A plant that moulds polyurethane edges onto car sunroof panels needs a wheeled workbench for checking their curvature. One standing operator lays a panel down, has it lifted, turns it by hand to see every edge, then has it lowered into a measuring position. The bench reads the panel's shape from below and prints a label. Panel types change during the week, and one person must make the change. The plant's trolleys, with beds set between 700 and 900 mm high, can stand behind the bench.

The maker builds special machines with a saw, mills and lathes, and buys in sheet work. Two fitters assemble each bench, and no mould or die can be paid for. This is a mid-priced product: cost matters, but less than dependable readings.

| Need | Target or limit |
|---|---|
| Yearly volume | 12 |
| First panel | 688 × 255 mm, about 3 kg, with a flat master |
| Later panels | from 550 mm long, up to 10 kg |
| Height of panel when measured | 800 to 1,000 mm |
| Viewing | full turn, at least 120 mm above measuring position |
| Measurement | 10 points or more, ±4 mm, repeatable to 0.1 mm |
| Size over everything | 1,450 wide, 1,300 deep, 1,700 mm high |
| Mass | 250 kg |
| Force on a trapped hand during lowering | 200 N |
| Gaps beside the part that carries the panel | 25 mm (ISO 13854, finger) |
| Type change | nobody lifts over 20 kg or pushes over 50 N |
| Person leaning on the rear edge during a change | 500 N, nothing tips |
| Supplies | 230 V; air at 5 to 6 bar |
| Plant's equipment to carry | computer 424 × 460 × 177 mm; 23-inch monitor, VESA 75; printer 192 × 250 × 189 mm; keyboard, mouse, hand scanner |

# The design

**What has to move, and how far**

The panel has three states: held up for turning, lying still for measurement, and out of the way for a type change. I put everything that measures one panel type into an exchangeable gauge with a window. A lift comes up through the window, takes the panel off the gauge and turns it.

The heights settle the stroke. The panel lies 885 mm above the floor. The lift carries it on four suction cups, and their lips must drop to 780 mm so that the gauge, whose underside is at 784.5, can roll away over them. For turning, the lowest nuts under the cup plate must pass the tips of the gauge's edge locators at 902 mm. I want a finger's 25 mm there, so the nuts go to 927. That makes a 250 mm stroke: 45 down and 205 up from a middle position. With 200 mm the nuts would stop at 877, below the gauge's top at 884.5, and the plate could not turn. The panel rises 145 mm off its datums. Its corners swing 394 mm from the axis, under the keyboard bar, with 72 mm between a 25 mm thick panel and the bar.

**Frame**

A welded frame of 50 × 50 × 3 steel tube is the obvious rival. There are 31.7 m of members, so at 4.3 kg/m it would weigh 136 kg. Slotted 6063 aluminium profile, 50 mm square, comes to about 64 kg. The whole bench is estimated at 225 kg; with steel it would reach 297 and miss the limit. Profile is sawn, tapped in its core for M10 and bolted through the slots, which suits 12 benches a year and two fitters. The lift hangs in its own cage of profile from two cross beams, and reaches down through a cut-out in the floor plate.

**Lifting without crushing a hand**

A motor and screw would hold any height, but would need force sensing to give way to a hand. An air cylinder gives way by itself. The moving parts weigh about 116 N and the panel up to 98 N; with some 25 N of friction the lift needs 239 N. Bore 50 at 2.5 bar gives 1,963 mm² × 0.25 = 490 N, so it works at half load. Bore 40 would give 314 N and run at three quarters, which makes speed less steady.

Air only lifts. Going down, weight works against a back-pressure valve at 0.35 bar, which holds 69 N. The closing force is 116 − 69 = 47 N empty and 145 N with 10 kg. Lowering needs both hand buttons, 580 mm apart, and raising needs a pedal. A check plate in the valve island shuts the air in when the lift stops.

Rising is stronger than sinking, 374 N net when empty, and the padded stops close inside the frame, which is open at the front. So a guard folded from 1.5 mm aluminium hangs from each fixed stop and reaches below the pad's lowest place. The stop arm fills it like a piston, with 3 mm free at each side and 5 in front, and the slide bar closes its back. One way in is left above the guard's sides: 13 mm between stop and slide bar, where a fingertip could still reach the pad. A strip 8 mm thick on the stop's rear face, as wide as the slide bar, must narrow it to 5 mm. The right guard clears the computer by 10 mm.

The worst tilt is the whole panel load on one cup, 283 mm from the axis: 98 × 0.283 = 28 N m. Two size 15 ball rails guide the lift, each with two carriages 80 mm apart, so each carriage sees 28 / 0.08 / 2 = 175 N against a rating of 11.4 kN. The rod drives the crosshead through a flanged nut that floats 0.5 mm sideways, so the rails and not the rod seal take this load.

**Turning and locking**

The operator turns the panel by hand; a motor would add guarding and save nothing. A C45 spindle runs in two 6004 bearings with centres 46 mm apart, so the same 28 N m puts about 600 N on each. The weakest section is the upper seal groove, 17 mm across with a 9 mm bore, at about 50 MPa; tripled for the notch, 150 MPa, it stays below C45's fatigue strength of about 250. Vacuum enters through a brass sleeve between the bearings and rises inside the spindle, so no hose twists and the turn has no end.

A straight lock pin would leave play. I use a tapered one in a hardened bush, 42 mm from the axis, pushed by 100 N of air. The taper leans 9.3° a side, so even without friction it resists 100 / tan 9.3° = 610 N, or 26 N m. Until it finds the bush, the pin rides on a spring-steel ring.

The cups stand on feet that slide 65 mm inward in slots and are clamped by one M6 screw each. Fully in, the lips span 470 mm.

**A gauge that rolls**

The gauge weighs about 49 kg, too much to lift, so it rolls on twelve ball transfers in two aluminium tracks. Each ball carries about 40 N. Straight on aluminium, a 15 mm ball would press about 780 MPa and dent it, so the gauge runs on strips of 450 HB wear steel. Each track also stands on two props; without them half the gauge's weight, 240 N over six balls, would bend the 83 mm track by about 1.6 mm.

A sprung plunger holds the gauge home. Once released it rolls back 90 mm to a catch. There its weight acts 326 mm inside the last ball and a person leans 185 mm outside it, so it tips at 481 × 326 / 185 = 850 N. With the catch pulled and the plug out, it rolls on to the trolley.

The gauge base is 25 mm 6061 plate, routed to a tray. It carries three datums, three coned edge locators and twelve probes. The layers above only give shape, so they are painted MDF; in aluminium those three would add about 70 kg. An MDF base would save still more, but it swells unevenly, and 1% more at one post than at the next is 0.25 mm on 25 mm, more than the whole repeatability target.

Vacuum is blown off before landing, so weight alone seats the panel. Twelve probe springs push up with 12 × 0.7 = 8.4 N. A 3 kg panel still leaves about 11 N on the front datum and 5 N on each rear one. The locators' cones catch an edge that lands up to 6 mm out.

**Making, wiring and reaching it**

Most flat plates are laser-cut, bearing and cylinder seats are milled and bored, and boxes are folded from 1.5 mm aluminium. Nothing needs its own die. Cylinders, rails, cups, probes and electrics are bought, except for the probes' circuit board.

The mains terminals stay in a closed cabinet. Valves clip on a rail on the rear panel, which is held by six screws. Three hoses and one lead follow the lift in hanging loops, gathered by a comb behind the cage. Probe leads lie in the gauge's pocket and end in one socket.

Floor, computer and boxes go in first, then the outer posts. The lift, built into its cage with the cross beams and side rails, is lowered between them from above, followed by castors, table, tracks, cup plate, gauge and gantry. Later, rolling the gauge off opens the lift from above.

**Check against the brief**

The model that follows doesn't yet have the strips on the lift's stops called for above, nor the sinking clamp, the trolley hook and the wider gaps called for below. All of them hold up its release.

- Volume: no mould or die; the fitters' hours for 12 benches are still to be worked out.
- First panel: met, 170 N of the lift's 490. Later panels: met for the lift, 239 N at 10 kg, and cups, 470 mm for a 550 mm panel; each type needs its own gauge.
- Measuring height: met, 885 mm in 800 to 1,000. Viewing: met, full turn at 145 mm, over the 120.
- Points and range: met, twelve probes for ten points, at ±5 mm for ±4. Repeatability: to be tested. The gauge's MDF is glued to its base and may bow it in damp air; that bow must be worked out, or the layers held by screws in slots without glue. The master is milled from aluminium plate, because MDF moves with damp and would have to be remeasured before zeroing. At 15 mm thick it weighs 7.0 kg, within the lift's 10.
- Size: met, 1,300 wide, about 1,160 deep from scanner holder to hanging lead, 1,517 high.
- Mass: estimated at 225 kg without the clamp and hook; to be weighed with them.
- Closing force: met at rest, 145 N, but missed if the shut-in air leaks away, 214 N; the first knock at 150 mm/s is to be tested, and the outflow needle closed further if it passes 200 N.
- Gaps: missed at the front lift beam, where the cup plate at its lowest stops 23 mm away; its front edge must be cut back 3 mm. Elsewhere met only on paper, with nothing in hand for tolerances: 25 mm at the ends of the table window and at the gauge's rear lugs. The plate's ends and the gauge's rear row must each draw back 1 mm. If the cups are slid inward under this same gauge, the rear lips pass its datums at 27 mm, because the cup plate's rear slots run 1° forward of the axis. At 3° behind it, the lips would come 201 × (sin 3° + sin 1°) = 14 mm nearer and leave only 13. A gauge for shorter panels must place its datums and probes clear of them.
- Type change: nothing over 10 kg is lifted. The push is about 24 N at a rolling coefficient of 0.05; to be tested. The strips run at 779.5 mm, which suits the trolleys, but on a plain bed a friction of 0.2 would take 96 N and miss the 50. The bed needs rollers, and room for the limit pin, which hangs 6 mm lower. Moving the cups needs a key.
- Leaning: met up to the catch, 850 N on the estimated gauge mass. Beyond it, missed unless a trolley is docked: past about 155 mm of travel, 500 N would tip the gauge. The trolley must stand in place before the catch is pulled. A hook on the rear frame must hold it there, its bed close enough to take the gauge within those 155 mm, and keep the catch locked until it has engaged; the fit to the plant's trolleys and the link to the catch are still to be designed.
- Supplies: met, about 455 W or 2 A on a 6 A breaker, and the lock has its 100 N at 5 bar. Plant's equipment: met, with floor space for the computer, VESA 75 holes, a 203 × 270 mm printer shelf and holders for the rest.
- Cost: not costed; parts and hours must be priced before release.

Two weak spots remain. Until the strips are on, a fingertip can reach the padded stops from above their guards. And the lift is held by shut-in air, not by a mechanical brake, so a leak lets it creep down. With the air gone, 116 + 98 = 214 N would rest on a hand. A spring-set clamp must stop it sinking yet let a hand push it up, and air may release it for lowering only once the cylinder carries the load again; where it fits is still open.

design.py (build123d, millimetres) builds the pieces and their assembly, and ends with product, the parts list, where each made piece names the folder of its shop programs. Its other words: bodies: what moves as one, the first standing still; joins: how the copies of a body hold; joints: a tree, each at 0 in the pose drawn; after: joints that move first; holds_by: the pair that keeps a setting, or hand, or load; lifts_off: kept on by its weight, or free to be pulled out; loose: taken away before the rest moves; stops: copies that meet at the end of a range; cables: drawn only; order: each copy with the way it comes from, and how far; show: about six seconds of the product at work; comes_out: pulls right out; beside: lies by the product; carries: the load of its use; yearly: how many are made in a year; spec: the ratings, loads, sizes and flows of such a product; drives: what moves each axis; tools: tool points with their payload. Part 1 of 4:

FILE: design.py
"""Curvature workbench: a frame of slotted profiles, an exchangeable gauge that rolls in on ball tracks
and an air lift with a locking turntable that lays a panel on the gauge's datums and probes."""
import functools
import math
from collections import defaultdict

from build123d import *


UP, DOWN, RIGHT, LEFT, REAR, FRONT = (0, 0, 1), (0, 0, -1), (1, 0, 0), (-1, 0, 0), (0, 1, 0), (0, -1, 0)
STANDING, HANGING = (Align.CENTER, Align.CENTER, Align.MIN), (Align.CENTER, Align.CENTER, Align.MAX)
SIDES = (-1, 1)


def grid(dx, dy, x=0, y=0):
    """Four points, dx by dy apart, about (x, y)."""
    return [(x + i * dx / 2, y + j * dy / 2) for i in SIDES for j in SIDES]


def polar(radius, angle):
    return radius * math.cos(math.radians(angle)), radius * math.sin(math.radians(angle))


# Threads and screw holes
G18, G14 = 9.73, 13.16  # ISO 228 pipe threads G1/8 and G1/4
PITCH = {3: 0.5, 4: 0.7, 5: 0.8, 6: 1, 8: 1.25, 10: 1.5, 12: 1, 16: 1.5, G18: 0.907, G14: 1.337}  # M12 and M16 are fine
CLEAR = {3: 3.4, 4: 4.5, 5: 5.5, 6: 6.6, 8: 9}
SINK = {4: (8, 4.4), 5: (10, 5.4), 6: (11, 6.4), 8: (15, 8.6)}  # counterbores for ISO 4762
LEAD_IN, M5_COUNTERSINK = 0.5, 11.2  # ISO 10642

# Profile 50 x 50, slot 10
P, PROFILE_R, PROFILE_WALL = 50, 3, 1.8
SLOT, SLOT_LIP, SLOT_ROOM, SLOT_DEPTH = 10.2, 3.5, 20.4, 17
CORE_D, CORE_THREAD, CORE_TAP, KEY_HOLE = 8.5, 10, 26, 7.5  # central screws and the holes for their key

# Frame
WIDTH, DEPTH, FRONT_POST, REAR_POST = 1300, 1000, 630, 1392
CASTOR_H, CASTOR_TOP, CASTOR_TOP_T, CASTOR_HOLES, CASTOR_INSET = 115, 90, 5, 70, 100
WHEEL_D, WHEEL_W, WHEEL_TRAIL, CASTOR_BELL = 63, 32, 38, 84
WHEEL_DISH, FORK_RIB, FORK_RIBS, THUMB_WHEEL, THUMB_AT, THUMB_TEETH = (48, 20, 4), (44, 4), (35, 72), (42, 6), (19, 0, 50), 18
CASTOR_PLATE, CASTOR_PLATE_T = 150, 10
BOTTOM = CASTOR_H + CASTOR_PLATE_T
TOP, HEIGHT = BOTTOM + FRONT_POST, BOTTOM + REAR_POST
POST_X, POST_Y = (WIDTH - P) / 2, (DEPTH - P) / 2
SPAN_X, SPAN_Y, BLACK_POST = WIDTH - 2 * P, DEPTH - 2 * P, FRONT_POST - 2 * P
LOW_RAIL_Z, TOP_RAIL_Z = BOTTOM + P / 2, TOP - P / 2
LIFT_Y, CAGE_PITCH_X, CAGE_PITCH_Y = -41, 150, 320
LIFT_BEAMS_Y, LIFT_BEAM_Z = [LIFT_Y + s * CAGE_PITCH_Y / 2 for s in SIDES], TOP - 100
TABLE_BEAMS_Y, TABLE_BEAM_Z = [-296, 226], TOP - 150
FLOOR_T, FLOOR_CUT, FLOOR_GAP = 10, (350, 430), 0.5
FLOOR_Z, FLOOR_RAIL_X = BOTTOM + P + FLOOR_T, (FLOOR_CUT[0] + P) / 2
FLOOR_SCREWS = [(x, -POST_Y) for x in (-575, -50, 50, 575)] + [(x, POST_Y) for x in (-575, 0, 575)]
PANEL_T, PANEL_H = 2, 610
PANEL_SCREWS = [(x, z) for x in (-540, 0, 540) for z in (LOW_RAIL_Z, TOP_RAIL_Z)]

# Gantry
STRUT, STRUTS_X = 290, (-275, 125)
UPPER_BEAM_Z = HEIGHT - P / 2
LOWER_BEAM_Z = UPPER_BEAM_Z - STRUT - P
TRAY_BAR, TRAY_ARM = 510, 215
ARMS_X = (POST_X + P - TRAY_BAR, POST_X)
TRAY_Y = SPAN_Y / 2 - TRAY_ARM
KEYBOARD, KEYBOARD_Y, KEYS, KEY_PITCH, KEYS_AT = (386, 137, 15), 315, 10, 17.6, (-78, 51)
PAN, PAN_T, PAN_SCREWS = (TRAY_BAR - 2 * P, 130, 24), 1.5, 90  # carries the keyboard
PAN_Z = LOWER_BEAM_Z + P / 2 - KEYBOARD[2]
MONITOR, MONITOR_X, MONITOR_Y, MONITOR_BACK = (532, 325, 12), 376, 383, (260, 170, 58)
VESA, VESA_Z = 75, HEIGHT - 122  # VESA MIS-D 75, M4
MOUNT, MOUNT_T, MOUNT_SCREWS = (POST_X - STRUTS_X[1] - P, 118, 42), 2, 70
MOUNT_AT = ((POST_X + STRUTS_X[1]) / 2, MONITOR_Y + MONITOR[2] + MONITOR_BACK[2], VESA_Z)
CRADLE, CRADLE_Z, CRADLE_SCREWS, CRADLE_SEAT = (50, 70, 35), TOP + 572, (14, 38), 20.4
ROD_D, ROD_BODY, JOURNAL_D, JOURNAL, ROD_RISE = 30, 278, 20, 34, 65
SHELF, SHELF_T, SHELF_Z = (203, 270, 30), 2.5, TOP + 492
GUSSET, GUSSET_TIP, GUSSET_SCREWS = (240, 120), 4, (15, 90)
PRINTER, PRINTER_R, PRINTER_AT = (192, 250, 189), 20, ((SHELF[0] - WIDTH) / 2, 312)

# Small fittings on the frame
HOLDER, HOLDER_FRONT, HOLDER_T, HOLDER_Z = (125, 120, 85), 70, 2.5, TOP - 183
HOLDER_HOLES = [(100, 95), (100, 14), (25, 95)]  # the lower one keeps it from turning
MOUSE_TRAY, MOUSE_TRAY_T, MOUSE_TRAY_Y = (120, 134, 8), 1.5, -383
TRAY_BRACKET, TRAY_BRACKET_SCREWS = (110, 45, 60), 70
BRACKET, BRACKET_SLOT, BRACKET_SCREWS, BRACKET_Y, LEG = (70, 40, 18), (40, 10), 28, -437, (12, 40, 34)

# Tracks and table
TRACK_T, TRACK_IN, TRACK_W, TRACK_EDGE, TRACK_CORNER = 15, 432, {-1: 83, 1: 95}, 14, 5
TRACK_SLOT, TRACK_SLOT_AT = (25, 8), (499, -420)
BALL_D, BALL_CUP, BALL_SEAT, BALL_CUP_H, BALL_RIM, BALL_OUT = 15, 24, 24.1, 12, 31, 9.5
STRIP, STRIPS_Y, STRIP_RAMP = (858, 32, 5), {-1: -11, 1: 9}, (6, 10)  # the balls run on hard steel, ramped at the ends
STRIP_X, STRIP_SCREWS = 452, [150 * k - 375 for k in range(6)]
STRIP_RISE = STRIP_RAMP[0] * math.tan(math.radians(STRIP_RAMP[1]))
INNER_X = 446  # screws, props, plunger and switch stand beside the balls' path
PROP_D, PROP_H = 20, TOP - LIFT_BEAM_Z - P / 2
BALL_X, BALLS_Y = 460, [-410 + 164 * k for k in range(6)]
GUIDE, GUIDES_Y, GUIDE_SCREWS, GUIDE_PLAY = (15, 30, 45), (-300, -100, 100, 300), 14, 0.25
STOP_BLOCK, STOP_BLOCKS_AT, STOP_SCREWS, STOP_RISE = (40, 20, 48), {-1: (-473, -485), 1: (478, -461)}, 22, 30
BOLT_HEAD, BOLT_PAD, BOLT_L = (17, 8), 6, 56
LIMIT_PIN, LIMIT_BUFFER, CATCH_AT, CATCH_TRAVEL = (8, 30), (16, 7.7, 11), (-370, -120), 90  # stops the gauge before someone leaning on it can tip it off the tracks
PLUNGER_AT, PLUNGER_PIN, PLUNGER_TRAVEL, PLUNGER_SHIM = (-INNER_X, -328), 8, 8, 2
PLUNGER_HOLE, PLUNGER_CONE = 8.1, 11
GAUGE_SWITCH, GAUGE_SWITCH_AT, GAUGE_SWITCH_GAP = (12, 40), (-INNER_X, -430), 1
TABLE_W, TABLE_Y, TABLE_T, TABLE_WINDOW, TABLE_WINDOW_Y = 830, (-443, 251), 10, (630, 300), -80
TABLE_RELIEF, TABLE_RELIEFS_Y = (660, 125), (-312, 158)
PILLAR_D, PILLAR_H = 30, TOP - TABLE_T - TABLE_BEAM_Z - P / 2
PILLARS = [(s * 370, y) for s in SIDES for y in TABLE_BEAMS_Y]
PAD_AF, PAD_H, PAD_BOSS, PADS = 32, 16, (22, 5), [(s * 396, -422) for s in SIDES]

# Gauge and lifting plate; x is measured from the gauge's middle
GAUGE_X, GAUGE_Z, GAUGE_TRAVEL = 6, TOP + TRACK_T + BALL_OUT + STRIP[2], 950
GAUGE_W = 2 * (TRACK_IN - GUIDE_PLAY) + sum(TRACK_W.values())
GAUGE_FRONT, GAUGE_REAR, GAUGE_R, LAYER = -451, 439, 10, 25
NOTCH_X, NOTCH_Y, TAB_X, TAB_Y = 327, -421, (-279, 241), 505
WINDOW, WINDOW_Y, TOP_WINDOW, TOP_WINDOW_Y = (728, 295), -96, (728, 500), -45
WINDOW_R, BASE_WINDOW_R = 3.5, 6.5  # round window corners
BASE_FLOOR, BASE_WALL, BASE_END_WALL, BASE_POCKET_W, BASE_POCKET_R = 4, 10, 24, 860, 12
BASE_RELIEF, BASE_RELIEFS_AT = (370, 290), [(s * 230, 265) for s in SIDES]
LIMIT_AT = (CATCH_AT[0] - GAUGE_X, CATCH_AT[1] - CATCH_TRAVEL - (PLUNGER_PIN + LIMIT_BUFFER[0]) / 2)
MOUTH_X, MOUTH_W, SIDE_GROOVE = 70, 102, (25, 8)
RELIEFS = [((840, 180), (0, 318)), ((840, 70), (0, -355))] + [((85, 500), (s * 425, -45)) for s in SIDES]  # lighten the inner layers
GAUGE_BOLTS, GAUGE_DOWELS, DOWEL_D, DOWEL_SLIP = grid(1000, 740), [(-490, -200), (490, 300)], 8, 8.1
PLATE, PLATE_HOLE, PLATE_Y = (688, 255, 15), 50, -95
PLATE_Z = TOP + 130

# Lift cage
CAGE_UPRIGHT, CAGE_RAIL, CAGE_TIE = 525, CAGE_PITCH_Y - P, CAGE_PITCH_X - P
CAGE_Z = LIFT_BEAM_Z - P / 2 - CAGE_UPRIGHT
CAGE_LEVELS = (25, 265, 412)
CAGE_SIDE = (CAGE_PITCH_X + P) / 2
CORNER_PLATE, CORNER_HOLES = (95, 116, 6), [(25, 103), (25, 63), (75, 25)]
CYLINDER_PLATE, CYLINDER_PLATE_SCREWS = (70, 346, 15), 40
GUIDE_PLATE, GUIDE_PLATE_SCREWS = (CAGE_LEVELS[2] + P / 2, 80, 10), 60

# Lift cylinder, ISO 15552, bore 50
STROKE, LIFT_DROP = 250, 45  # at the bottom the cups are under the gauge, which rolls out over them
LIFT_RISE = STROKE - LIFT_DROP
CYL_BORE, CYL_E, CYL_CAP, CYL_BODY, CYL_SCREWS, CYL_COLLAR = 50, 65, 33, 106 + STROKE, 46.5, 40
CYL_ROD, CYL_SHOULDER, CYL_THREAD = 20, 37, 32
CYL_PORTS = (-CYL_CAP / 2, CYL_CAP / 2 - CYL_BODY)
CYL_Z = CAGE_Z + P + CYLINDER_PLATE[2] + CYL_BODY
ROD_NUT_H, COUPLING_FLANGE, COUPLING_SPIGOT, COUPLING_FLOAT = 8, (36, 10), (25, 12), (0.5, 0.3)  # it floats across and along
COUPLING_KEYWAY = 3
COUPLING_Z = CYL_Z + LIFT_DROP + CYL_SHOULDER + ROD_NUT_H
REED = (5, 3, 20)
THROTTLE_BODY, THROTTLE_BARREL, THROTTLE_REACH, THROTTLE_NEEDLES = (18, 34), 15, 54, 22  # one needle for rising and one for sinking

# Ball rails, size 15
RAIL_L, RAIL_W, RAIL_PITCH, RAIL_HOLES, RAIL_MIDDLE = 400, 15, 60, 7, 225
RAIL_SCREWS = [(k - (RAIL_HOLES - 1) / 2) * RAIL_PITCH for k in range(RAIL_HOLES)]
RAIL_SINK, CARRIAGE, CARRIAGE_SCREWS = (7.5, 5.3), (61.4, 34, 28), 26

# Moving part of the lift
CROSS_Z = COUPLING_Z + COUPLING_FLANGE[1] - COUPLING_KEYWAY
BAR, BAR_CARRIAGES, BAR_SINK, BAR_SCREWS, BAR_TAP = (488, 60, 22), (75, 155), 6.5, 36, 16
BAR_X, BAR_Z = CAGE_SIDE + GUIDE_PLATE[2] + CARRIAGE[2], CROSS_Z - BAR[0]
ARM, ARM_FOOT, ARM_SCREWS, ARM_RISE, ARM_BOLT = (50, 25), (10, 65), 45, 108, 34
TOP_STOP, TOP_STOP_SCREWS = (42, 50, 60), 20
STOP_GUARD, STOP_GUARD_T, STOP_GUARD_GAP, STOP_GUARD_SCREWS = (31, 342, 61), 1.5, 2, 30  # reaches below the stop arm's top at the lift's lowest
CROSSHEAD, CROSSHEAD_RECESS, HOSE_X, HOSE_HOLE = (2 * (BAR_X + BAR[2]), 70, 16), (36, 5), 43, 11
CLIP_T, CLIP_GROOVE, COUPLING_GROOVE_D = 1.2, 1.3, 23.9  # DIN 471, 25
COUPLING_CLIP_Z = CROSS_Z - COUPLING_Z + CROSSHEAD[2] - CROSSHEAD_RECESS[1] + COUPLING_FLOAT[1] + CLIP_T / 2

# Turntable bearing, vacuum feed and lock
BEARING_BORE, BEARING_D, BEARING_W = 20, 42, 12  # 6004
HOUSING, HOUSING_SCREWS, HOUSING_PINS, HOUSING_THROAT = (60, 54, 66), (46, 40), [(-25, -11.5), (25, 11.5)], 36
SLEEVE_L, SLEEVE_D, SLEEVE_BORE, SLEEVE_RELIEF, ELBOW_HOLE = 34, 41.94, 20.1, (34, 1), 17
SEAL_CORD, SEAL_GROOVE, SEAL_OFFSET, AIR_HOLE = 2, 2.7, 11.5, 4
AIR_GROOVE, AIR_GROOVE_D, AIR_RAMP, AIR_WAIST = 11, 21.6, 2.5, 6
AIR_GROOVE_OUTLINE = [(SLEEVE_BORE, AIR_GROOVE / 2 + AIR_RAMP), (AIR_GROOVE_D, AIR_GROOVE / 2), (AIR_GROOVE_D, -AIR_GROOVE / 2), (SLEEVE_BORE, -AIR_GROOVE / 2 - AIR_RAMP)]
CAP, CAP_BOSS, CAP_BORE = (60, 85, 12), (30.5, 20), 34
HOUSING_Z = CROSS_Z + CROSSHEAD[2]
CAP_Z = HOUSING_Z + HOUSING[2]
STACK = 2 * BEARING_W + SLEEVE_L
SPINDLE_GROOVE_D, SPINDLE_NECK, SPINDLE_FLANGE, SPINDLE_HEAD, SPINDLE_FLATS = 17, (26, 15), (56, 8), (27.96, 30), (12.5, 17)
CLIP_GROOVE_D, CLIP_Z = 19, -STACK - 0.75  # DIN 471, 20
SPINDLE_BORE, SPINDLE_PLUG, SPINDLE_PLUG_TAP, SPINDLE_PORT_RISE, SPINDLE_PORT_TAP = 9, 5, 7, 20, 6
SPINDLE_TOP, SPINDLE_END = SPINDLE_NECK[1] + SPINDLE_FLANGE[1] + SPINDLE_HEAD[1], -STACK - 5
SPINDLE_DEPTH = SPINDLE_TOP + (STACK + AIR_HOLE) / 2 + 0.5
FLANGE_SCREWS, PORT_ANGLES = [polar(21.5, a) for a in (0, 90, 180, 270)], (300, 240, 0, 180)  # no port faces the rear probes
LOCK_R, LOCK_STROKE, LOCK_TRAVEL = 42, 10, 9  # the taper seats before the stroke ends
LOCK_E, LOCK_BODY, LOCK_SCREWS, LOCK_SHOULDER, LOCK_PORTS = 29, 45, 18, 4.5, (6, 39)  # ISO 21287, bore 16
LOCK_BORE, PIN_D, PIN_L, PIN_NOSE, PIN_STUD, PIN_RELIEF = 10, 9.97, 35, (8, 6), 8, (3, 1.5)
TOMMY_HOLE, TOMMY_Z = 3, 6
LOCK_Z = CAP_Z - CAP_BOSS[1] - LOCK_BODY
LOCK_ROD_END = LOCK_BODY + LOCK_SHOULDER + LOCK_TRAVEL
BUSH_SEAT, BUSH_D, BUSH_RELIEF = 22, 22.05, (10.2, 5)
LOCK_RING, LOCK_RING_EARS, LOCK_RING_HOLE, LOCK_RING_SCREWS = (94, 56.4, 2), (124, 52), 10.6, grid(108, 36)

# Cup plate and positioning slides; x and y are measured from the lift's axis
CUP_PLATE_W, CUP_PLATE_Y, CUP_PLATE_T, CUP_PLATE_PILOT = 580, (-112, 29), 12, 28  # it passes table and gauge with a finger's 25 to spare (ISO 13854)
CUP_PLATE_Z = CAP_Z + SPINDLE_NECK[1] + SPINDLE_FLANGE[1]
PIN_ENTRY = LOCK_Z + LOCK_ROD_END + PIN_L - CUP_PLATE_Z
BUSH_TAPER = [(PIN_NOSE[0] + (PIN_D - PIN_NOSE[0]) * (PIN_ENTRY - z) / PIN_NOSE[1], z) for z in (0, CUP_PLATE_T - BUSH_RELIEF[1])]
SLIDES = [(-20, 235), (200, 235), (-1, 218), (181, 218)]  # angle and radius; the rear pair clears the gauge's datums by a finger's 25, slid in too
SLIDE_TRAVEL, SLIDE_SLOT, TONGUE, TONGUE_PLAY, FOOT_POCKET = 65, 10, (20, 9.9, 15), 0.1, 4
FOOT_T, FOOT_W, FOOT_TAIL, FOOT_REACH, SLIDE_NUT = 15, 24, 14, 48, (26, 22, 6)
CUP_POST_D, CUP_POST_H, CUP_PORT_Z, CUP_FLAT = 30, 46, 30, (13.5, 23)
CUP_POST_SWINGS = (-20, 20, 20, -20)  # with the spindle's ports, they lay each hose's slack over the cup plate and under the cups' lips
CUP_THREAD, CUP_CHAMBER, CUP_POST_TAP = 11, (11.8, 21), 10
CUP_D, CUP_H, CUP_HEX, CUP_SPIGOT, CUP_WALL, CUP_HOLLOW, CUP_STUD = 60, 24, (17, 6), (11, 7.5), 3.5, 5, 9.5
CUP_Z = CUP_PLATE_Z + CUP_PLATE_T + FOOT_T + CUP_POST_H
PICK_UP = PLATE_Z - CUP_Z - CUP_H  # the rise at which the cups take the plate off its datums
FITTING_L = 16.7

# Probes, datums and edge locators stand on ledges of the gauge base; x and y are measured from the plate's middle
PROBE_END, PROBE_ROW, LEDGE_GAP = 330, 116, 10
PROBE_ROWS = {-1: (165, PROBE_END), 1: (82, 165, PROBE_END)}
DATUMS, DATUM_LUG = [(0, -PROBE_ROW), (-205, PROBE_ROW), (205, PROBE_ROW)], (20, 18)
DATUM_D, DATUM_STUD, DATUM_SET, DATUM_TAP = 12, 30, 10, 18  # a post screws 4 down and 12 up
TIP_D, DATUM_TIP, TIP_STUD, LOCATOR_TIP, LOCATOR_CONE = 16, 10, 14, 14, (4, 13)
LOCATORS = [(s * 228, (PLATE[1] + TIP_D) / 2) for s in SIDES] + [(-(PLATE[0] + TIP_D) / 2, 80)]
DATUM_H = PLATE_Z - GAUGE_Z - LAYER - DATUM_SET - DATUM_TIP
PROBE_STEM, PROBE_L, PROBE_SOCKET, PROBE_PLUG = 8, 82, (5, 4), (7, 13, 14)  # a probe slides 4 down and 16 up
PROBE_POST, PROBE_POST_NOSE, PROBE_CLAMP, PROBE_POST_SCREWS = (20, 38, 20), 8, 10, [(0, 15), (0, 25)]
LEAD_NOTCH, LEAD_NOTCH_X = 18, 28
SOCKET, SOCKET_FLANGE, SOCKET_SHELL, SOCKET_SCREWS, SOCKET_Z, GAUGE_PLUG = (56, 14, 14), (84, 20, 2), (54, 9, 6), 72, 14, (62, 16, 40)

# Electrical and air equipment
COMPUTER, COMPUTER_AT, HANDLE, HANDLE_SLOT = (424, 460, 177), (387, -220), (15, 49), (136, 13)
COMPUTER_SCREWS, COMPUTER_VENT = grid(280, 380), (340, 340)
BOX_T, BOX_RETURN, CLINCH_HOLE = 1.5, 22, 5.4
CABINET, CABINET_AT, SMALL_BOX, SMALL_BOX_AT = (300, 140, 400), (201, 380), (200, 100, 160), (490, 390)
HAT_W, HAT_CROWN, HAT_H, HAT_T = 35, 27, 7.5, 1  # EN 60715 top-hat rail
PANEL_HAT, PANEL_HAT_Z, PANEL_HAT_SCREWS = 680, TOP - 212, (-250, 60, 270)
CABINET_HAT, CABINET_HAT_Z, CABINET_HAT_SCREWS = 286, 200, (-137, 137)
LID_DEPTH, LID_SCREWS = 54, (43, 280)
BREAKER, SUPPLY, RELAY, PLC, TERMINALS = (36, 86, 72), (40, 125, 110), (22, 100, 110), (90, 100, 75), (50, 60, 45)
ISLAND, EJECTOR, REGULATOR, SERVICE_UNIT = (110, 80, 70), (24, 80, 70), (30, 80, 60), (100, 110, 50)
CABINET_UNITS_X = {"Breaker": -110, "Power supply": -68, "Safety relay": -32, "Controller": 28, "Terminal block": 102}
ISLAND_X, EJECTOR_X, REGULATOR_X, BALANCE_X = -120, -40, -194, -228
SERVICE_AT, SERVICE_SCREWS, AIR_INLET, AIR_GLAND = (-480, TOP - 230), 70, 14, (ISLAND_X, TOP - 330)
GLANDS, GLAND_D = [(-126 + 28 * k, 20) for k in range(10)], 16
CABINET_EARTH, PANEL_EARTH, FLOOR_EARTH, FRAME_EARTH_X = (-60, 305), (120, TOP - 110), (-10, 425), 165
LUG_L, LUG_T, LOCK_WASHER_T, CONTACT_WASHER = 17, 0.8, 0.5, (14.2, 4.1, 1)
INLET_AT, INLET_CUT, INLET_SCREWS, INLET_DEPTH, INLET_HATCH = (-112, 303), (27.5, 47.5), 40, 28, (70, 70)  # in the cabinet's back
BUTTON_PLATE, BUTTON_DROP, BUTTON_HOLE, BUTTON_SCREWS = (50, 85, 6), 46, 22.3, 28
STOP_BUTTON_X, HAND_BUTTONS = -400, 580  # too far apart for one hand and its elbow (ISO 13851)
COMB, COMB_SLOTS = (CAGE_PITCH_X + P, 80, 6), [(-45.5, 9, 17), (22, 8, 23), (42, 16, 26)]  # x, width and depth below the middle
GROMMET_HOLE, GROMMET_BORE, PANEL_GROMMET_AT, BOX_GROMMET_AT = 30, 24, (196, TOP - 90), (-50, 24)
BOARD, BOARD_Z, BOARD_RISE = (170, 104, 1.6), 100, 10
BOARD_HOLE, BOARD_HOLES = 3.2, [(x, s * 47) for x in (-70, 0, 70) for s in SIDES]
TRUNK_PLUG, SUPPLY_PLUG, USB_PLUG, USB_RISE = (0, 36), (-66, -28), (36, -26), 4
TRUNK_GLAND = (SMALL_BOX_AT[0] + BOX_GROMMET_AT[0], FLOOR_Z + BOX_GROMMET_AT[1])
PEDAL, PEDAL_HOOD, PEDAL_AT, PEDAL_GLAND = (90, 120, 34), (132, 170, 115), (-310, -285), (-130, 280)  # parked under the bench


# ---------------------------------------------------------------- features

def facing(point, way, along=None):
    """A place at a point, with its z along way."""
    return Plane(point, x_dir=along or (REAR if abs(way[0]) == 1 else RIGHT), z_dir=way).location


def on_top(z, points):
    return [facing((x, y, z), UP) for x, y in points]


def beneath(z, points):
    return [facing((x, y, z), DOWN) for x, y in points]


def drill(places, d, depth):
    with Locations(*places):
        Cylinder(d / 2, depth, align=HANGING, mode=Mode.SUBTRACT)


def tap(places, d, depth):
    """Blind threads, with the core hole three pitches deeper."""
    drill(places, d, depth)
    drill(places, round(d - PITCH[d], 1), depth + 3 * PITCH[d])


def counterbore(places, screw, through, depth=None):
    drill(places, CLEAR[screw], through)
    drill(places, SINK[screw][0], depth or SINK[screw][1])


def countersink(places, d, mouth):
    with Locations(*places):
        Cone(d / 2, mouth / 2, (mouth - d) / 2, align=HANGING, mode=Mode.SUBTRACT)


def lead_in(places, d):
    countersink(places, d, d + 2 * LEAD_IN)


def slab(length, width, height, corner=0, at=(0, 0, 0)):
    """A block that stands at a point, its upright corners chamfered."""
    with BuildSketch(Plane(at)) as plan:
        Rectangle(length, width)
        if corner:
            chamfer(plan.vertices(), corner)
    extrude(plan.sketch, amount=height)


def window(size, radius, at, depth):
    """Cuts a round-cornered opening upward from a point."""
    with BuildSketch(Plane(at)) as plan:
        RectangleRounded(*size, radius)
    extrude(plan.sketch, amount=depth, mode=Mode.SUBTRACT)


def slot(length, width, at, angle, depth, mode=Mode.SUBTRACT):
    with BuildSketch(Plane(at)) as plan:
        SlotOverall(length, width, rotation=angle)
    extrude(plan.sketch, amount=depth, mode=mode)


def hexagon(flats, z, height, mode=Mode.ADD):
    with BuildSketch(Plane.XY.offset(z)) as plan:
        RegularPolygon(flats / 2, 6, major_radius=False)
    extrude(plan.sketch, amount=height, mode=mode)


def turned(*outline):
    """Revolves an outline of (diameter, z) points."""
    with BuildSketch(Plane.XZ) as half:
        Polygon(*[(d / 2, z) for d, z in outline], align=None)
    revolve(half.sketch, Axis.Z)


def groove(z, width, root, outside):
    with BuildSketch(Plane.XY.offset(z - width / 2)) as ring:
        Circle(outside / 2 + 1)
        Circle(root / 2, mode=Mode.SUBTRACT)
    extrude(ring.sketch, amount=width, mode=Mode.SUBTRACT)


def flats(size, top, angles):
    """Flat seats for fittings, at a distance from the axis and to a depth below the top."""
    with Locations(*[Rot(0, 0, angle) * Pos(size[0], 0, top) for angle in angles]):
        Box(size[0], 2 * size[0], size[1], align=(Align.MIN, Align.CENTER, Align.MAX), mode=Mode.SUBTRACT)


def flange(wall, a, b, t, height, height_at_a=None, clip=0):
    """Folds a flange square up from the edge a-b of a sheet wall that lies to its left, with an inside radius of t.
    Heights are outside sizes; clip chamfers the free corners. Gives the flange's own plane."""
    start, end = wall.from_local_coords(a), wall.from_local_coords(b)
    along, length = (end - start).normalized(), (end - start).length
    out = along.cross(wall.z_dir)
    with BuildSketch(Plane(end + wall.z_dir * 2 * t, x_dir=out, z_dir=-along)) as bend:
        Circle(2 * t)
        Circle(t, mode=Mode.SUBTRACT)
        Rectangle(2 * t, 2 * t, align=(Align.MIN, Align.MAX), mode=Mode.INTERSECT)
    extrude(bend.sketch, amount=length)
    plane = Plane(end + (out + wall.z_dir) * 2 * t, x_dir=-along, z_dir=-out)
    with BuildSketch(plane) as leg:
        Polygon((0, 0), (length, 0), (length, (height_at_a or height) - 2 * t), (0, height - 2 * t), align=None)
        if clip:
            chamfer(leg.vertices().group_by(Axis.Y)[-1], clip)
    extrude(leg.sketch, amount=t)
    return plane


def channel(length, width, height, t):
    """A sheet web with a flange at each end of its length."""
    x, y = length / 2 - 2 * t, width / 2
    slab(2 * x, width, t)
    for s in SIDES:
        flange(Plane.XY, (s * x, -s * y), (s * x, s * y), t, height)


def tray(length, width, height, t, relief, clip=0):
    """A sheet floor with four flanges that stop short of the corners."""
    x, y = length / 2 - 2 * t, width / 2 - 2 * t
    slab(2 * x, 2 * y, t)
    for s in SIDES:
        flange(Plane.XY, (s * x, s * (relief - y)), (s * x, s * (y - relief)), t, height, clip=clip)
        flange(Plane.XY, (s * (x - relief), s * y), (s * (relief - x), s * y), t, height, clip=clip)


# ---------------------------------------------------------------- profiles

@functools.cache
def profile_section():
    lip, floor, shoulder = P / 2 - SLOT_LIP, P / 2 - SLOT_DEPTH, SLOT_ROOM / 2 + PROFILE_WALL
    flank = [(P / 2, SLOT / 2), (lip, SLOT / 2), (lip, SLOT_ROOM / 2), (shoulder, SLOT_ROOM / 2), (floor, floor - PROFILE_WALL)]
    void = P / 2 - PROFILE_WALL - shoulder
    with BuildSketch() as section:
        RectangleRounded(P, P, PROFILE_R)
        with PolarLocations(0, 4):
            Polygon(*flank, *[(x, -y) for x, y in reversed(flank)], align=None, mode=Mode.SUBTRACT)
        with GridLocations(2 * shoulder + void, 2 * shoulder + void, 2, 2):
            Rectangle(void, void, mode=Mode.SUBTRACT)
        Circle(CORE_D / 2, mode=Mode.SUBTRACT)
    return section.sketch


def profile(length, tapped=2, along_x=(), along_y=()):
    """A cut length along z with its far end or both ends tapped, and key holes for the screws of the members that meet it."""
    with BuildPart() as bar:
        extrude(profile_section(), amount=length)
        if tapped:
            drill([facing((0, 0, length), UP), facing((0, 0, 0), DOWN)][:tapped], CORE_THREAD, CORE_TAP)
        if along_x or along_y:
            drill([facing((P / 2, 0, z), RIGHT) for z in along_x] + [facing((0, P / 2, z), REAR) for z in along_y], KEY_HOLE, P)
    return bar.part


def make_front_post():
    rails = [z - BOTTOM for z in (LOW_RAIL_Z, TOP_RAIL_Z)]
    return profile(FRONT_POST, 0, rails, rails)


def make_rear_post():
    rails = [z - BOTTOM for z in (LOW_RAIL_Z, TOP_RAIL_Z, LOWER_BEAM_Z, UPPER_BEAM_Z)]
    return profile(REAR_POST, 0, rails, rails[:3])


def make_long_rail():
    return profile(SPAN_X, along_x=[SPAN_X / 2 + s * FLOOR_RAIL_X for s in SIDES], along_y=[SPAN_X / 2])


def make_side_rail():
    return profile(SPAN_Y, along_y=[SPAN_Y / 2 + y for y in LIFT_BEAMS_Y + TABLE_BEAMS_Y])


def make_floor_rail():
    return profile(SPAN_Y)


def make_black_post():
    return profile(BLACK_POST, along_x=[z - BOTTOM - P for z in (TABLE_BEAM_Z, LIFT_BEAM_Z)])


def make_cross_beam():
    return profile(SPAN_X, along_y=[(SPAN_X + s * CAGE_PITCH_X) / 2 for s in SIDES])


def make_gantry_beam():
    return profile(SPAN_X, along_x=[SPAN_X / 2 + ARMS_X[0]], along_y=[SPAN_X / 2 + x for x in STRUTS_X])


def make_strut():
    return profile(STRUT)


def make_tray_arm():
    return profile(TRAY_ARM)


def make_tray_bar():
    return profile(TRAY_BAR, 0, along_x=[P / 2, TRAY_BAR - P / 2])


def make_cage_upright():
    return profile(CAGE_UPRIGHT, 1, CAGE_LEVELS[:1], CAGE_LEVELS)


def make_cage_rail():
    return profile(CAGE_RAIL)


def make_cage_tie():
    return profile(CAGE_TIE)


# ---------------------------------------------------------------- plates of the frame

def box_feet(size):
    return grid(size[0] - 80, size[1] - 50)


def make_floor_plate():
    with BuildPart() as plate:
        with BuildSketch():
            Rectangle(SPAN_X - 2 * FLOOR_GAP, DEPTH - 2 * FLOOR_GAP)
            with Locations((0, -POST_Y)):
                Rectangle(P + 2 * FLOOR_GAP, P + 2 * FLOOR_GAP, mode=Mode.SUBTRACT)
        extrude(amount=FLOOR_T)
        window(FLOOR_CUT, 3, (0, LIFT_Y, 0), FLOOR_T)
        window(COMPUTER_VENT, 20, (*COMPUTER_AT, 0), FLOOR_T)
        drill(on_top(FLOOR_T, FLOOR_SCREWS), CLEAR[6], FLOOR_T)
        for at, feet in ((COMPUTER_AT, COMPUTER_SCREWS), (CABINET_AT, box_feet(CABINET)), (SMALL_BOX_AT, box_feet(SMALL_BOX))):
            drill([Pos(at) * foot for foot in on_top(FLOOR_T, feet)], CLEAR[4], FLOOR_T)
        drill(on_top(FLOOR_T, [FLOOR_EARTH]), CLEAR[4], FLOOR_T)
        drill(on_top(FLOOR_T, [PEDAL_GLAND]), GLAND_D, FLOOR_T)  # M16 x 1.5
    return plate.part


def make_rear_panel():
    """Lies flat; its y is the height above the floor."""
    service = [(SERVICE_AT[0] + s * SERVICE_SCREWS / 2, SERVICE_AT[1]) for s in SIDES]
    with BuildPart() as panel:
        slab(SPAN_X, PANEL_H, PANEL_T, 3, (0, (BOTTOM + TOP) / 2, 0))
        drill(on_top(PANEL_T, PANEL_SCREWS), CLEAR[6], PANEL_T)
        drill(on_top(PANEL_T, [(x, PANEL_HAT_Z) for x in PANEL_HAT_SCREWS] + service + [PANEL_EARTH]), CLEAR[4], PANEL_T)
        window(INLET_HATCH, 10, (CABINET_AT[0] + INLET_AT[0], FLOOR_Z + INLET_AT[1], 0), PANEL_T)
        for at, d in ((AIR_GLAND, GLAND_D + 0.3), (TRUNK_GLAND, GLAND_D + 0.3), (PANEL_GROMMET_AT, GROMMET_HOLE)):
            drill(on_top(PANEL_T, [at]), d, PANEL_T)
    return panel.part


CASTOR_PLATE_SCREWS = [(P / 2, CASTOR_PLATE - 20), (CASTOR_PLATE - 20, P / 2), (P / 2, P + 20), (P + 20, P / 2)]


def make_castor_plate():
    """Its origin is the frame's outer corner."""
    with BuildPart() as plate:
        slab(CASTOR_PLATE, CASTOR_PLATE, CASTOR_PLATE_T, 3, (CASTOR_PLATE / 2, CASTOR_PLATE / 2, 0))
        drill(on_top(CASTOR_PLATE_T, CASTOR_PLATE_SCREWS), CLEAR[8], CASTOR_PLATE_T)
        drill(on_top(CASTOR_PLATE_T, grid(CASTOR_HOLES, CASTOR_HOLES, CASTOR_INSET, CASTOR_INSET)), 8, CASTOR_PLATE_T)  # M8
    return plate.part


# ---------------------------------------------------------------- tracks and table

def track_screws(side):
    return grid(TRACK_W[side] - 2 * TRACK_EDGE, 2 * POST_Y, side * (TRACK_IN + TRACK_W[side] / 2))


def track_props(side):
    return [(side * INNER_X, y) for y in LIFT_BEAMS_Y]


def track(side):
    """The features that both tracks have."""
    x, y = STOP_BLOCKS_AT[side]
    blocks = GUIDES_Y + ((BRACKET_Y,) if side < 0 else ())
    balls = on_top(TRACK_T, [(side * BALL_X, y) for y in BALLS_Y])
    slab(TRACK_W[side], DEPTH, TRACK_T, TRACK_CORNER, (side * (TRACK_IN + TRACK_W[side] / 2), 0, 0))
    counterbore(on_top(TRACK_T, track_screws(side) + track_props(side)), 8, TRACK_T)
    drill(balls, BALL_SEAT, TRACK_T)
    lead_in(balls, BALL_SEAT)
    drill(on_top(TRACK_T, [(x + s * STOP_SCREWS / 2, y) for s in SIDES]), 5, TRACK_T)  # M5
    tap([facing((side * (TRACK_IN + TRACK_W[side]), y + s * GUIDE_SCREWS / 2, TRACK_T / 2), (side, 0, 0)) for y in blocks for s in SIDES], 4, 11)


def make_left_track():
    with BuildPart() as bar:
        track(-1)
        drill(on_top(TRACK_T, [PLUNGER_AT]), 16, TRACK_T)  # M16 x 1.5
        drill(on_top(TRACK_T, [GAUGE_SWITCH_AT]), GAUGE_SWITCH[0], TRACK_T)  # M12 x 1
    return bar.part


def make_right_track():
    with BuildPart() as bar:
        track(1)
        slot(*TRACK_SLOT, (*TRACK_SLOT_AT, 0), 90, TRACK_T)
    return bar.part


def side_screw_places(thickness):
    return [facing((thickness / 2, s * GUIDE_SCREWS / 2, TRACK_T / 2), RIGHT) for s in SIDES]


def make_side_guide():
    with BuildPart() as guide:
        slab(*GUIDE, 3)
        counterbore(side_screw_places(GUIDE[0]), 4, GUIDE[0])
        tap(on_top(GUIDE[2], [(0, 0)]), 6, 12)
    return guide.part


def make_stop_block():
    with BuildPart() as block:
        slab(*STOP_BLOCK, 4)
        counterbore(on_top(STOP_BLOCK[2], [(s * STOP_SCREWS / 2, 0) for s in SIDES]), 5, STOP_BLOCK[2])
        drill([facing((0, STOP_BLOCK[1] / 2, STOP_RISE), REAR)], 8, STOP_BLOCK[1])  # M8
    return block.part


def make_bracket_leg():
    with BuildPart() as leg:
        slab(*LEG, 1)
        counterbore(side_screw_places(LEG[0]), 4, LEG[0])
        tap(on_top(LEG[2], [(0, s * BRACKET_SCREWS / 2) for s in SIDES]), 4, 9)
    return leg.part


def make_slotted_bracket():
    """Its origin lies over the middle of the leg."""
    middle = (BRACKET[0] - LEG[0]) / 2
    with BuildPart() as bracket:
        slab(*BRACKET, 2, (middle, 0, 0))
        slot(*BRACKET_SLOT, (middle + 5, 0, 0), 0, BRACKET[2])
        counterbore(on_top(BRACKET[2], [(0, s * BRACKET_SCREWS / 2) for s in SIDES]), 4, BRACKET[2])
    return bracket.part


def make_table_plate():
    with BuildPart() as plate:
        slab(TABLE_W, TABLE_Y[1] - TABLE_Y[0], TABLE_T, 3, (0, sum(TABLE_Y) / 2, 0))
        window(TABLE_WINDOW, 10, (0, TABLE_WINDOW_Y, 0), TABLE_T)
        for y in TABLE_RELIEFS_Y:
            window(TABLE_RELIEF, 20, (0, y, 0), TABLE_T)
        drill(on_top(TABLE_T, PILLARS), CLEAR[8], TABLE_T)
        drill(on_top(TABLE_T, PADS), 6, TABLE_T)  # M6
        drill(on_top(TABLE_T, [CATCH_AT]), 16, TABLE_T)  # M16 x 1.5
    return plate.part


def spacer(d, height):
    with BuildPart() as pillar:
        Cylinder(d / 2, height, align=STANDING)
        chamfer(pillar.edges().filter_by(GeomType.CIRCLE), LEAD_IN)
        drill(on_top(height, [(0, 0)]), CLEAR[8], height)
    return pillar.part


def make_pillar():
    return spacer(PILLAR_D, PILLAR_H)


def make_track_prop():
    return spacer(PROP_D, PROP_H)


def make_corner_pad():
    height = PAD_H + PAD_BOSS[1]
    with BuildPart() as pad:
        hexagon(PAD_AF, 0, PAD_H)
        Cylinder(PAD_BOSS[0] / 2, height, align=STANDING)
        counterbore(on_top(height, [(0, 0)]), 6, height)
    return pad.part


# ---------------------------------------------------------------- gauge

def gauge_outline(tab=False):
    x = GAUGE_W / 2
    with BuildSketch() as plan:
        Polygon((-x, GAUGE_FRONT), (NOTCH_X, GAUGE_FRONT), (NOTCH_X, NOTCH_Y), (x, NOTCH_Y), (x, GAUGE_REAR), (-x, GAUGE_REAR), align=None)
        fillet(plan.vertices(), GAUGE_R)
        if tab:
            with Locations((TAB_X[0], GAUGE_REAR)):
                Rectangle(TAB_X[1] - TAB_X[0], TAB_Y - GAUGE_REAR, align=Align.MIN)
            fillet([v for v in plan.vertices() if round(v.X) in TAB_X], WINDOW_R)
    return plan.sketch


def probe_places(side):
    """One half's posts, their y toward the ledge, each with the side to which its lead leaves."""
    def at(x, y, angle):
        return Pos(side * x, PLATE_Y + y, LAYER) * Rot(0, 0, angle)

    front = [(at(x, -PROBE_ROW, 180), side) for x in PROBE_ROWS[-1]]
    return front + [(at(PROBE_END, 0, -90 * side), -side)] + [(at(x, PROBE_ROW, 0), -side) for x in reversed(PROBE_ROWS[1])]


PROBES = probe_places(-1) + probe_places(1)
POSTS = on_top(LAYER, [(x, PLATE_Y + y) for x, y in DATUMS + LOCATORS])
STRIPS = [Pos(s * STRIP_X - GAUGE_X, STRIPS_Y[s], -STRIP[2]) * Rot(0, 0, 90 + 90 * s) for s in SIDES]
STRIP_CATCH, *STRIP_HOLES = beneath(0, [(STRIP_X - INNER_X, y) for y in (PLUNGER_AT[1] - STRIPS_Y[-1], *STRIP_SCREWS)])
SOCKET_PLACE, SOCKET_HOLES = facing((0, GAUGE_REAR, SOCKET_Z), REAR), [(s * SOCKET_SCREWS / 2, 0) for s in SIDES]


def base_window():
    """The opening between the ledges, with a lug under each datum."""
    wall, end, row = WINDOW[0] / 2, PROBE_END + LEDGE_GAP, PROBE_ROW + LEDGE_GAP
    step = -PROBE_POST[0] / 2 - BASE_WINDOW_R
    half = [(wall, -row), (wall, step), (end, step), (end, row)]
    with BuildSketch(Plane((0, PLATE_Y, 0))) as plan:
        Polygon(*half, *[(-x, y) for x, y in reversed(half)], align=None)
        with Locations(*[(x, math.copysign(row, y)) for x, y in DATUMS]):
            Rectangle(DATUM_LUG[0], 2 * DATUM_LUG[1], mode=Mode.SUBTRACT)
        fillet(plan.vertices(), BASE_WINDOW_R)
    return plan.sketch


def make_gauge_base():
    """An aluminium tray with a solid runway over each row of balls and ledges for probes and datums; their leads lie in its pocket."""
    with BuildPart() as base:
        extrude(gauge_outline(), amount=LAYER)
        with BuildSketch(Plane.XY.offset(BASE_FLOOR)) as pocket:
            x, step = BASE_POCKET_W / 2, NOTCH_X - BASE_WALL
            front, notch, rear = GAUGE_FRONT + BASE_WALL, NOTCH_Y + BASE_WALL, GAUGE_REAR - BASE_WALL
            Polygon((-x, front), (step, front), (step, notch), (x, notch), (x, rear), (-x, rear), align=None)
            fillet(pocket.vertices(), BASE_POCKET_R)
            with Locations((0, WINDOW_Y)):
                RectangleRounded(WINDOW[0] + 2 * BASE_END_WALL, WINDOW[1] + 2 * BASE_WALL, BASE_POCKET_R, mode=Mode.SUBTRACT)
            with Locations((MOUTH_X, GAUGE_FRONT)):
                Rectangle(MOUTH_W, 3 * BASE_WALL)
            with Locations((0, GAUGE_REAR)):
                Rectangle(SOCKET[0] + 1, 3 * BASE_WALL)
        extrude(amount=LAYER, mode=Mode.SUBTRACT)
        with Locations(*[post * Pos(hand * LEAD_NOTCH_X, 0, 0) for post, hand in PROBES]):
            Box(LEAD_NOTCH, 3 * BASE_END_WALL, LAYER - BASE_FLOOR, align=(Align.CENTER, Align.MIN, Align.MAX), mode=Mode.SUBTRACT)
        extrude(base_window(), amount=LAYER, mode=Mode.SUBTRACT)
        for at in BASE_RELIEFS_AT:
            window(BASE_RELIEF, BASE_POCKET_R, (*at, 0), BASE_FLOOR)
        with Locations((0, LIFT_Y, LAYER)):
            Box(GAUGE_W, *SIDE_GROOVE, align=HANGING, mode=Mode.SUBTRACT)
        tap(on_top(LAYER, GAUGE_BOLTS), 8, 14)
        drill(on_top(LAYER, GAUGE_DOWELS), DOWEL_SLIP, 18)
        drill(POSTS, 8, LAYER)  # M8
        tap([post * hole for post, _ in PROBES for hole in on_top(0, PROBE_POST_SCREWS)], 4, 12)
        tap([strip * Pos(0, 0, STRIP[2]) * hole for strip in STRIPS for hole in STRIP_HOLES], 5, 17)
        drill([SOCKET_PLACE * hole for hole in on_top(0, SOCKET_HOLES)], 4, BASE_WALL)  # M4
        drill(beneath(0, [LIMIT_AT]), LIMIT_PIN[0], LIMIT_PIN[1] - LIMIT_BUFFER[2])
        drill(beneath(0, [(PLUNGER_AT[0] - GAUGE_X, PLUNGER_AT[1])]), PLUNGER_PIN + 2, 6)
    return base.part


def make_wear_strip():
    """The plunger catches in the left one."""
    length, width, t = STRIP
    end = [(length / 2 - STRIP_RAMP[0], 0), (length / 2, STRIP_RISE), (length / 2, t)]
    with BuildPart() as strip:
        with BuildSketch(Plane.YZ):
            Polygon(*end, *[(-y, z) for y, z in reversed(end)], align=None)
        extrude(amount=width / 2, both=True)
        drill(STRIP_HOLES, CLEAR[5], t)
        countersink(STRIP_HOLES, CLEAR[5], M5_COUNTERSINK)
        drill([STRIP_CATCH], PLUNGER_HOLE, t)
        countersink([STRIP_CATCH], PLUNGER_HOLE, PLUNGER_CONE)
    return strip.part


def make_gauge_layer():
    with BuildPart() as layer:
        extrude(gauge_outline(), amount=LAYER)
        window(WINDOW, WINDOW_R, (0, WINDOW_Y, 0), LAYER)
        for size, at in RELIEFS:
            window(size, 20, (*at, 0), LAYER)
        drill(on_top(LAYER, GAUGE_BOLTS), CLEAR[8], LAYER)
        drill(on_top(LAYER, GAUGE_DOWELS), DOWEL_SLIP, LAYER)
    return layer.part


def make_gauge_top():
    with BuildPart() as top:
        extrude(gauge_outline(tab=True), amount=LAYER)
        window(TOP_WINDOW, WINDOW_R, (0, TOP_WINDOW_Y, 0), LAYER)
        drill(beneath(0, GAUGE_BOLTS), 18, 11)  # room for the screw heads
        drill(beneath(0, GAUGE_DOWELS), DOWEL_SLIP, 14)
    return top.part


def make_lifting_plate():
    """The master panel, on which the probes are zeroed."""
    with BuildPart() as plate:
        slab(*PLATE)
        drill(on_top(PLATE[2], [(0, 0)]), PLATE_HOLE, PLATE[2])
    return plate.part


# ---------------------------------------------------------------- lift

def make_corner_plate():
    arm, height, t = CORNER_PLATE
    with BuildPart() as plate:
        with BuildSketch() as plan:
            Polygon((0, 0), (arm, 0), (arm, P), (P, P), (P, height), (0, height), align=None)
            chamfer(plan.vertices(), 4)
        extrude(amount=t)
        drill(on_top(t, CORNER_HOLES), CLEAR[6], t)
    return plate.part


def make_cylinder_plate():
    t = CYLINDER_PLATE[2]
    with BuildPart() as plate:
        slab(*CYLINDER_PLATE, 4)
        counterbore(on_top(t, grid(CYLINDER_PLATE_SCREWS, CAGE_PITCH_Y)), 8, t)
        drill(on_top(t, grid(CYL_SCREWS, CYL_SCREWS)), CLEAR[8], t)  # ISO 15552 rear face
        drill(on_top(t, [(0, 0)]), CYL_COLLAR, t)
        lead_in(on_top(t, [(0, 0)]), CYL_COLLAR)
    return plate.part


GUIDE_PLATE_HOLES = [(x, s * GUIDE_PLATE_SCREWS / 2) for x in CAGE_LEVELS for s in SIDES]
BAR_HOLES = [hole for x in BAR_CARRIAGES for hole in grid(CARRIAGE_SCREWS, CARRIAGE_SCREWS, x)]


def make_guide_plate():
    """Lies along x from its lower end."""
    t = GUIDE_PLATE[2]
    with BuildPart() as plate:
        slab(*GUIDE_PLATE, 3, (GUIDE_PLATE[0] / 2, 0, 0))
        counterbore(on_top(t, GUIDE_PLATE_HOLES), 6, t)
        drill(on_top(t, [(RAIL_MIDDLE + x, 0) for x in RAIL_SCREWS]), 4, t)  # M4, ball rail 15
    return plate.part


def make_slide_bar():
    """Lies along x from its lower end. Both edges are tapped for the stop arm, so that it serves left and right."""
    length, width, t = BAR
    with BuildPart() as bar:
        slab(*BAR, at=(length / 2, 0, 0))
        counterbore(on_top(t, BAR_HOLES), 4, t, BAR_SINK)
        tap([facing((length, s * BAR_SCREWS / 2, t / 2), RIGHT) for s in SIDES], 8, BAR_TAP)
        tap([facing((x, y, t / 2), (0, y, 0)) for x, y in grid(ARM_SCREWS, width, ARM_RISE)], 5, 8)
    return bar.part

def make_stop_arm():
    t = BAR[2]
    with BuildPart() as arm:
        with BuildSketch() as plan:
            Rectangle(*ARM, align=(Align.MIN, Align.CENTER))
            Rectangle(*ARM_FOOT, align=(Align.MIN, Align.CENTER))
            fillet([v for v in plan.vertices() if round(v.X) == ARM_FOOT[0] and abs(v.Y) < ARM[1]], 4.5)
        extrude(amount=t)
        drill([facing((ARM_FOOT[0], s * ARM_SCREWS / 2, t / 2), RIGHT) for s in SIDES], CLEAR[5], ARM_FOOT[0])
        drill([facing((ARM_BOLT, ARM[1] / 2, t / 2), REAR)], 8, ARM[1])  # M8
    return arm.part


def make_top_stop():
    with BuildPart() as block:
        slab(*TOP_STOP, 2)
        drill(on_top(TOP_STOP[2], [(s * TOP_STOP_SCREWS / 2, 0) for s in SIDES]), CLEAR[8], TOP_STOP[2])
        tap([facing((-TOP_STOP[0] / 2, s * STOP_GUARD_SCREWS / 2, BAR_X + BAR[2] / 2 - CAGE_SIDE), LEFT) for s in SIDES], 4, 8)
    return block.part


STOP_GUARD_HOLES = beneath(0, [(0, s * STOP_GUARD_SCREWS / 2) for s in SIDES])


def make_stop_guard():
    """Hangs from the top stop, its y down; the stop arm fills it, so that no finger gets to the pad from the front, the sides or below."""
    (width, length, depth), t = STOP_GUARD, STOP_GUARD_T
    x, top = width / 2 - 2 * t, -TOP_STOP[1] / 2
    under, low = STOP_GUARD_GAP - top, top + length
    with BuildPart() as guard:
        slab(2 * x, length, t, at=(0, top + length / 2, 0))
        flange(Plane.XY, (x, under), (x, low), t, depth)
        flange(Plane.XY, (-x, low), (-x, under), t, depth)
        drill(STOP_GUARD_HOLES, CLEAR[4], t)
    return guard.part


CROSSHEAD_HOLES = grid(2 * BAR_X + BAR[2], BAR_SCREWS)


def make_crosshead():
    t = CROSSHEAD[2]
    with BuildPart() as head:
        slab(*CROSSHEAD, 4)
        Box(COUPLING_FLANGE[0] + 2 * COUPLING_FLOAT[0], CROSSHEAD[1], COUPLING_KEYWAY, align=STANDING, mode=Mode.SUBTRACT)
        counterbore(on_top(t, CROSSHEAD_HOLES), 8, t)
        counterbore(beneath(0, grid(*HOUSING_SCREWS)), 6, t)
        drill(on_top(t, HOUSING_PINS), 4, t)
        drill(on_top(t, [(0, 0)]), COUPLING_SPIGOT[0] + 2 * COUPLING_FLOAT[0], t)
        drill(on_top(t, [(0, 0)]), *CROSSHEAD_RECESS)
        drill(on_top(t, [(HOSE_X, 0)]), HOSE_HOLE, t)
    return head.part


def make_floating_coupling():
    """A flanged nut on the rod; the crosshead lies on it, keyed by its flats and free to shift."""
    height = COUPLING_FLANGE[1] + COUPLING_SPIGOT[1]
    with BuildPart() as coupling:
        hexagon(COUPLING_FLANGE[0], 0, COUPLING_FLANGE[1])
        Cylinder(COUPLING_SPIGOT[0] / 2, height, align=STANDING)
        chamfer(coupling.edges().sort_by(Axis.Z)[-1], LEAD_IN)
        groove(COUPLING_CLIP_Z, CLIP_GROOVE, COUPLING_GROOVE_D, COUPLING_SPIGOT[0])
        drill(on_top(height, [(0, 0)]), 16, height)  # M16 x 1.5
    return coupling.part


# ---------------------------------------------------------------- turntable

def make_bearing_housing():
    height = HOUSING[2]
    with BuildPart() as housing:
        slab(*HOUSING, 2)
        drill(on_top(height, [(0, 0)]), HOUSING_THROAT, height)
        drill(on_top(height, [(0, 0)]), BEARING_D, STACK)  # H7 for two 6004
        lead_in(on_top(height, [(0, 0)]), BEARING_D)
        tap(on_top(height, grid(*HOUSING_SCREWS)), 5, 11)
        tap(beneath(0, grid(*HOUSING_SCREWS)), 6, 18)
        drill(beneath(0, HOUSING_PINS) + on_top(height, HOUSING_PINS), 4, 8)
        drill([facing((HOUSING[0] / 2, 0, height - STACK / 2), RIGHT)], ELBOW_HOLE, HOUSING[0] / 2)
    return housing.part


def make_vacuum_sleeve():
    """Spaces the bearings' outer rings and leads the vacuum to the spindle."""
    with BuildPart() as sleeve:
        Cylinder(SLEEVE_D / 2, SLEEVE_L, align=STANDING)
        chamfer(sleeve.edges().filter_by(GeomType.CIRCLE), LEAD_IN)
        drill(on_top(SLEEVE_L, [(0, 0)]), SLEEVE_BORE, SLEEVE_L)
        drill(on_top(SLEEVE_L, [(0, 0)]) + beneath(0, [(0, 0)]), *SLEEVE_RELIEF)
        lead_in(on_top(SLEEVE_L - SLEEVE_RELIEF[1], [(0, 0)]), SLEEVE_BORE)
        with BuildSketch(Plane.XZ):  # its ramps lead the lower seal past the port
            Polygon(*[(d / 2, SLEEVE_L / 2 + z) for d, z in AIR_GROOVE_OUTLINE], (0, SLEEVE_L / 2), align=None)
        revolve(axis=Axis.Z, mode=Mode.SUBTRACT)
        drill([facing((SLEEVE_D / 2, 0, SLEEVE_L / 2), RIGHT)], G18, SLEEVE_D / 2)
    return sleeve.part


def spindle_ports():
    return [Rot(0, 0, a) * facing((SPINDLE_FLATS[0], 0, SPINDLE_NECK[1] + SPINDLE_FLANGE[1] + SPINDLE_PORT_RISE), RIGHT) for a in PORT_ANGLES]


def make_spindle():
    """Its origin is the shoulder that stands on the upper bearing."""
    (neck, rise), (rim, t), head = SPINDLE_NECK, SPINDLE_FLANGE, SPINDLE_HEAD[0]
    with BuildPart() as spindle:
        turned((0, SPINDLE_END), (BEARING_BORE - 2, SPINDLE_END), (BEARING_BORE, SPINDLE_END + 1), (BEARING_BORE, 0), (neck, 0), (neck, rise), (rim, rise),
               (rim, rise + t), (head, rise + t), (head, SPINDLE_TOP - 1), (head - 2, SPINDLE_TOP), (0, SPINDLE_TOP))
        for s in SIDES:
            groove(-STACK / 2 + s * SEAL_OFFSET, SEAL_GROOVE, SPINDLE_GROOVE_D, BEARING_BORE)
        groove(-STACK / 2, AIR_WAIST, SPINDLE_GROOVE_D, BEARING_BORE)
        groove(CLIP_Z, CLIP_GROOVE, CLIP_GROOVE_D, BEARING_BORE)
        flats(SPINDLE_FLATS, SPINDLE_TOP, PORT_ANGLES)
        drill(on_top(SPINDLE_TOP, [(0, 0)]), SPINDLE_BORE, SPINDLE_DEPTH)
        drill(on_top(SPINDLE_TOP, [(0, 0)]), 10, SPINDLE_PLUG_TAP)  # M10 x 1
        drill([facing((0, BEARING_BORE / 2, -STACK / 2), REAR)], AIR_HOLE, BEARING_BORE / 2)
        drill(spindle_ports(), 5 - PITCH[5], SPINDLE_FLATS[0])
        drill(spindle_ports(), 5, SPINDLE_PORT_TAP)  # M5
        drill(on_top(rise + t, FLANGE_SCREWS), 5, t)  # M5
    return spindle.part


def make_lock_cap():
    """Clamps the bearings; its boss hangs before the housing and guides the lock pin."""
    (width, length, t), (boss, drop) = CAP, CAP_BOSS
    with BuildPart() as cap:
        slab(width, length, t + drop, 2, (0, (HOUSING[1] - length) / 2, -drop))
        with Locations((0, HOUSING[1] / 2 - length + boss, 0)):
            Box(width, length, drop, align=(Align.CENTER, Align.MIN, Align.MAX), mode=Mode.SUBTRACT)
        drill(on_top(t, [(0, 0)]), CAP_BORE, t)
        counterbore(on_top(t, grid(*HOUSING_SCREWS)), 5, t)
        counterbore(on_top(t, grid(LOCK_SCREWS, LOCK_SCREWS, 0, -LOCK_R)), 4, t + drop)  # ISO 21287 front face
        drill(beneath(0, HOUSING_PINS), 4, 9)
        drill(on_top(t, [(0, -LOCK_R)]), LOCK_BORE, t + drop)
        lead_in(beneath(-drop, [(0, -LOCK_R)]), LOCK_BORE)
    return cap.part


def make_lock_pin():
    with BuildPart() as pin:
        turned((0, -PIN_STUD), (3, -PIN_STUD), (4, LEAD_IN - PIN_STUD), (4, 0), (PIN_D, 0), (PIN_D, PIN_L - PIN_NOSE[1]), (PIN_NOSE[0], PIN_L), (0, PIN_L))
        groove(-PIN_RELIEF[1] / 2, PIN_RELIEF[1], PIN_RELIEF[0], 4)
        drill([facing((0, PIN_D / 2, TOMMY_Z), REAR)], TOMMY_HOLE, PIN_D)
    return pin.part
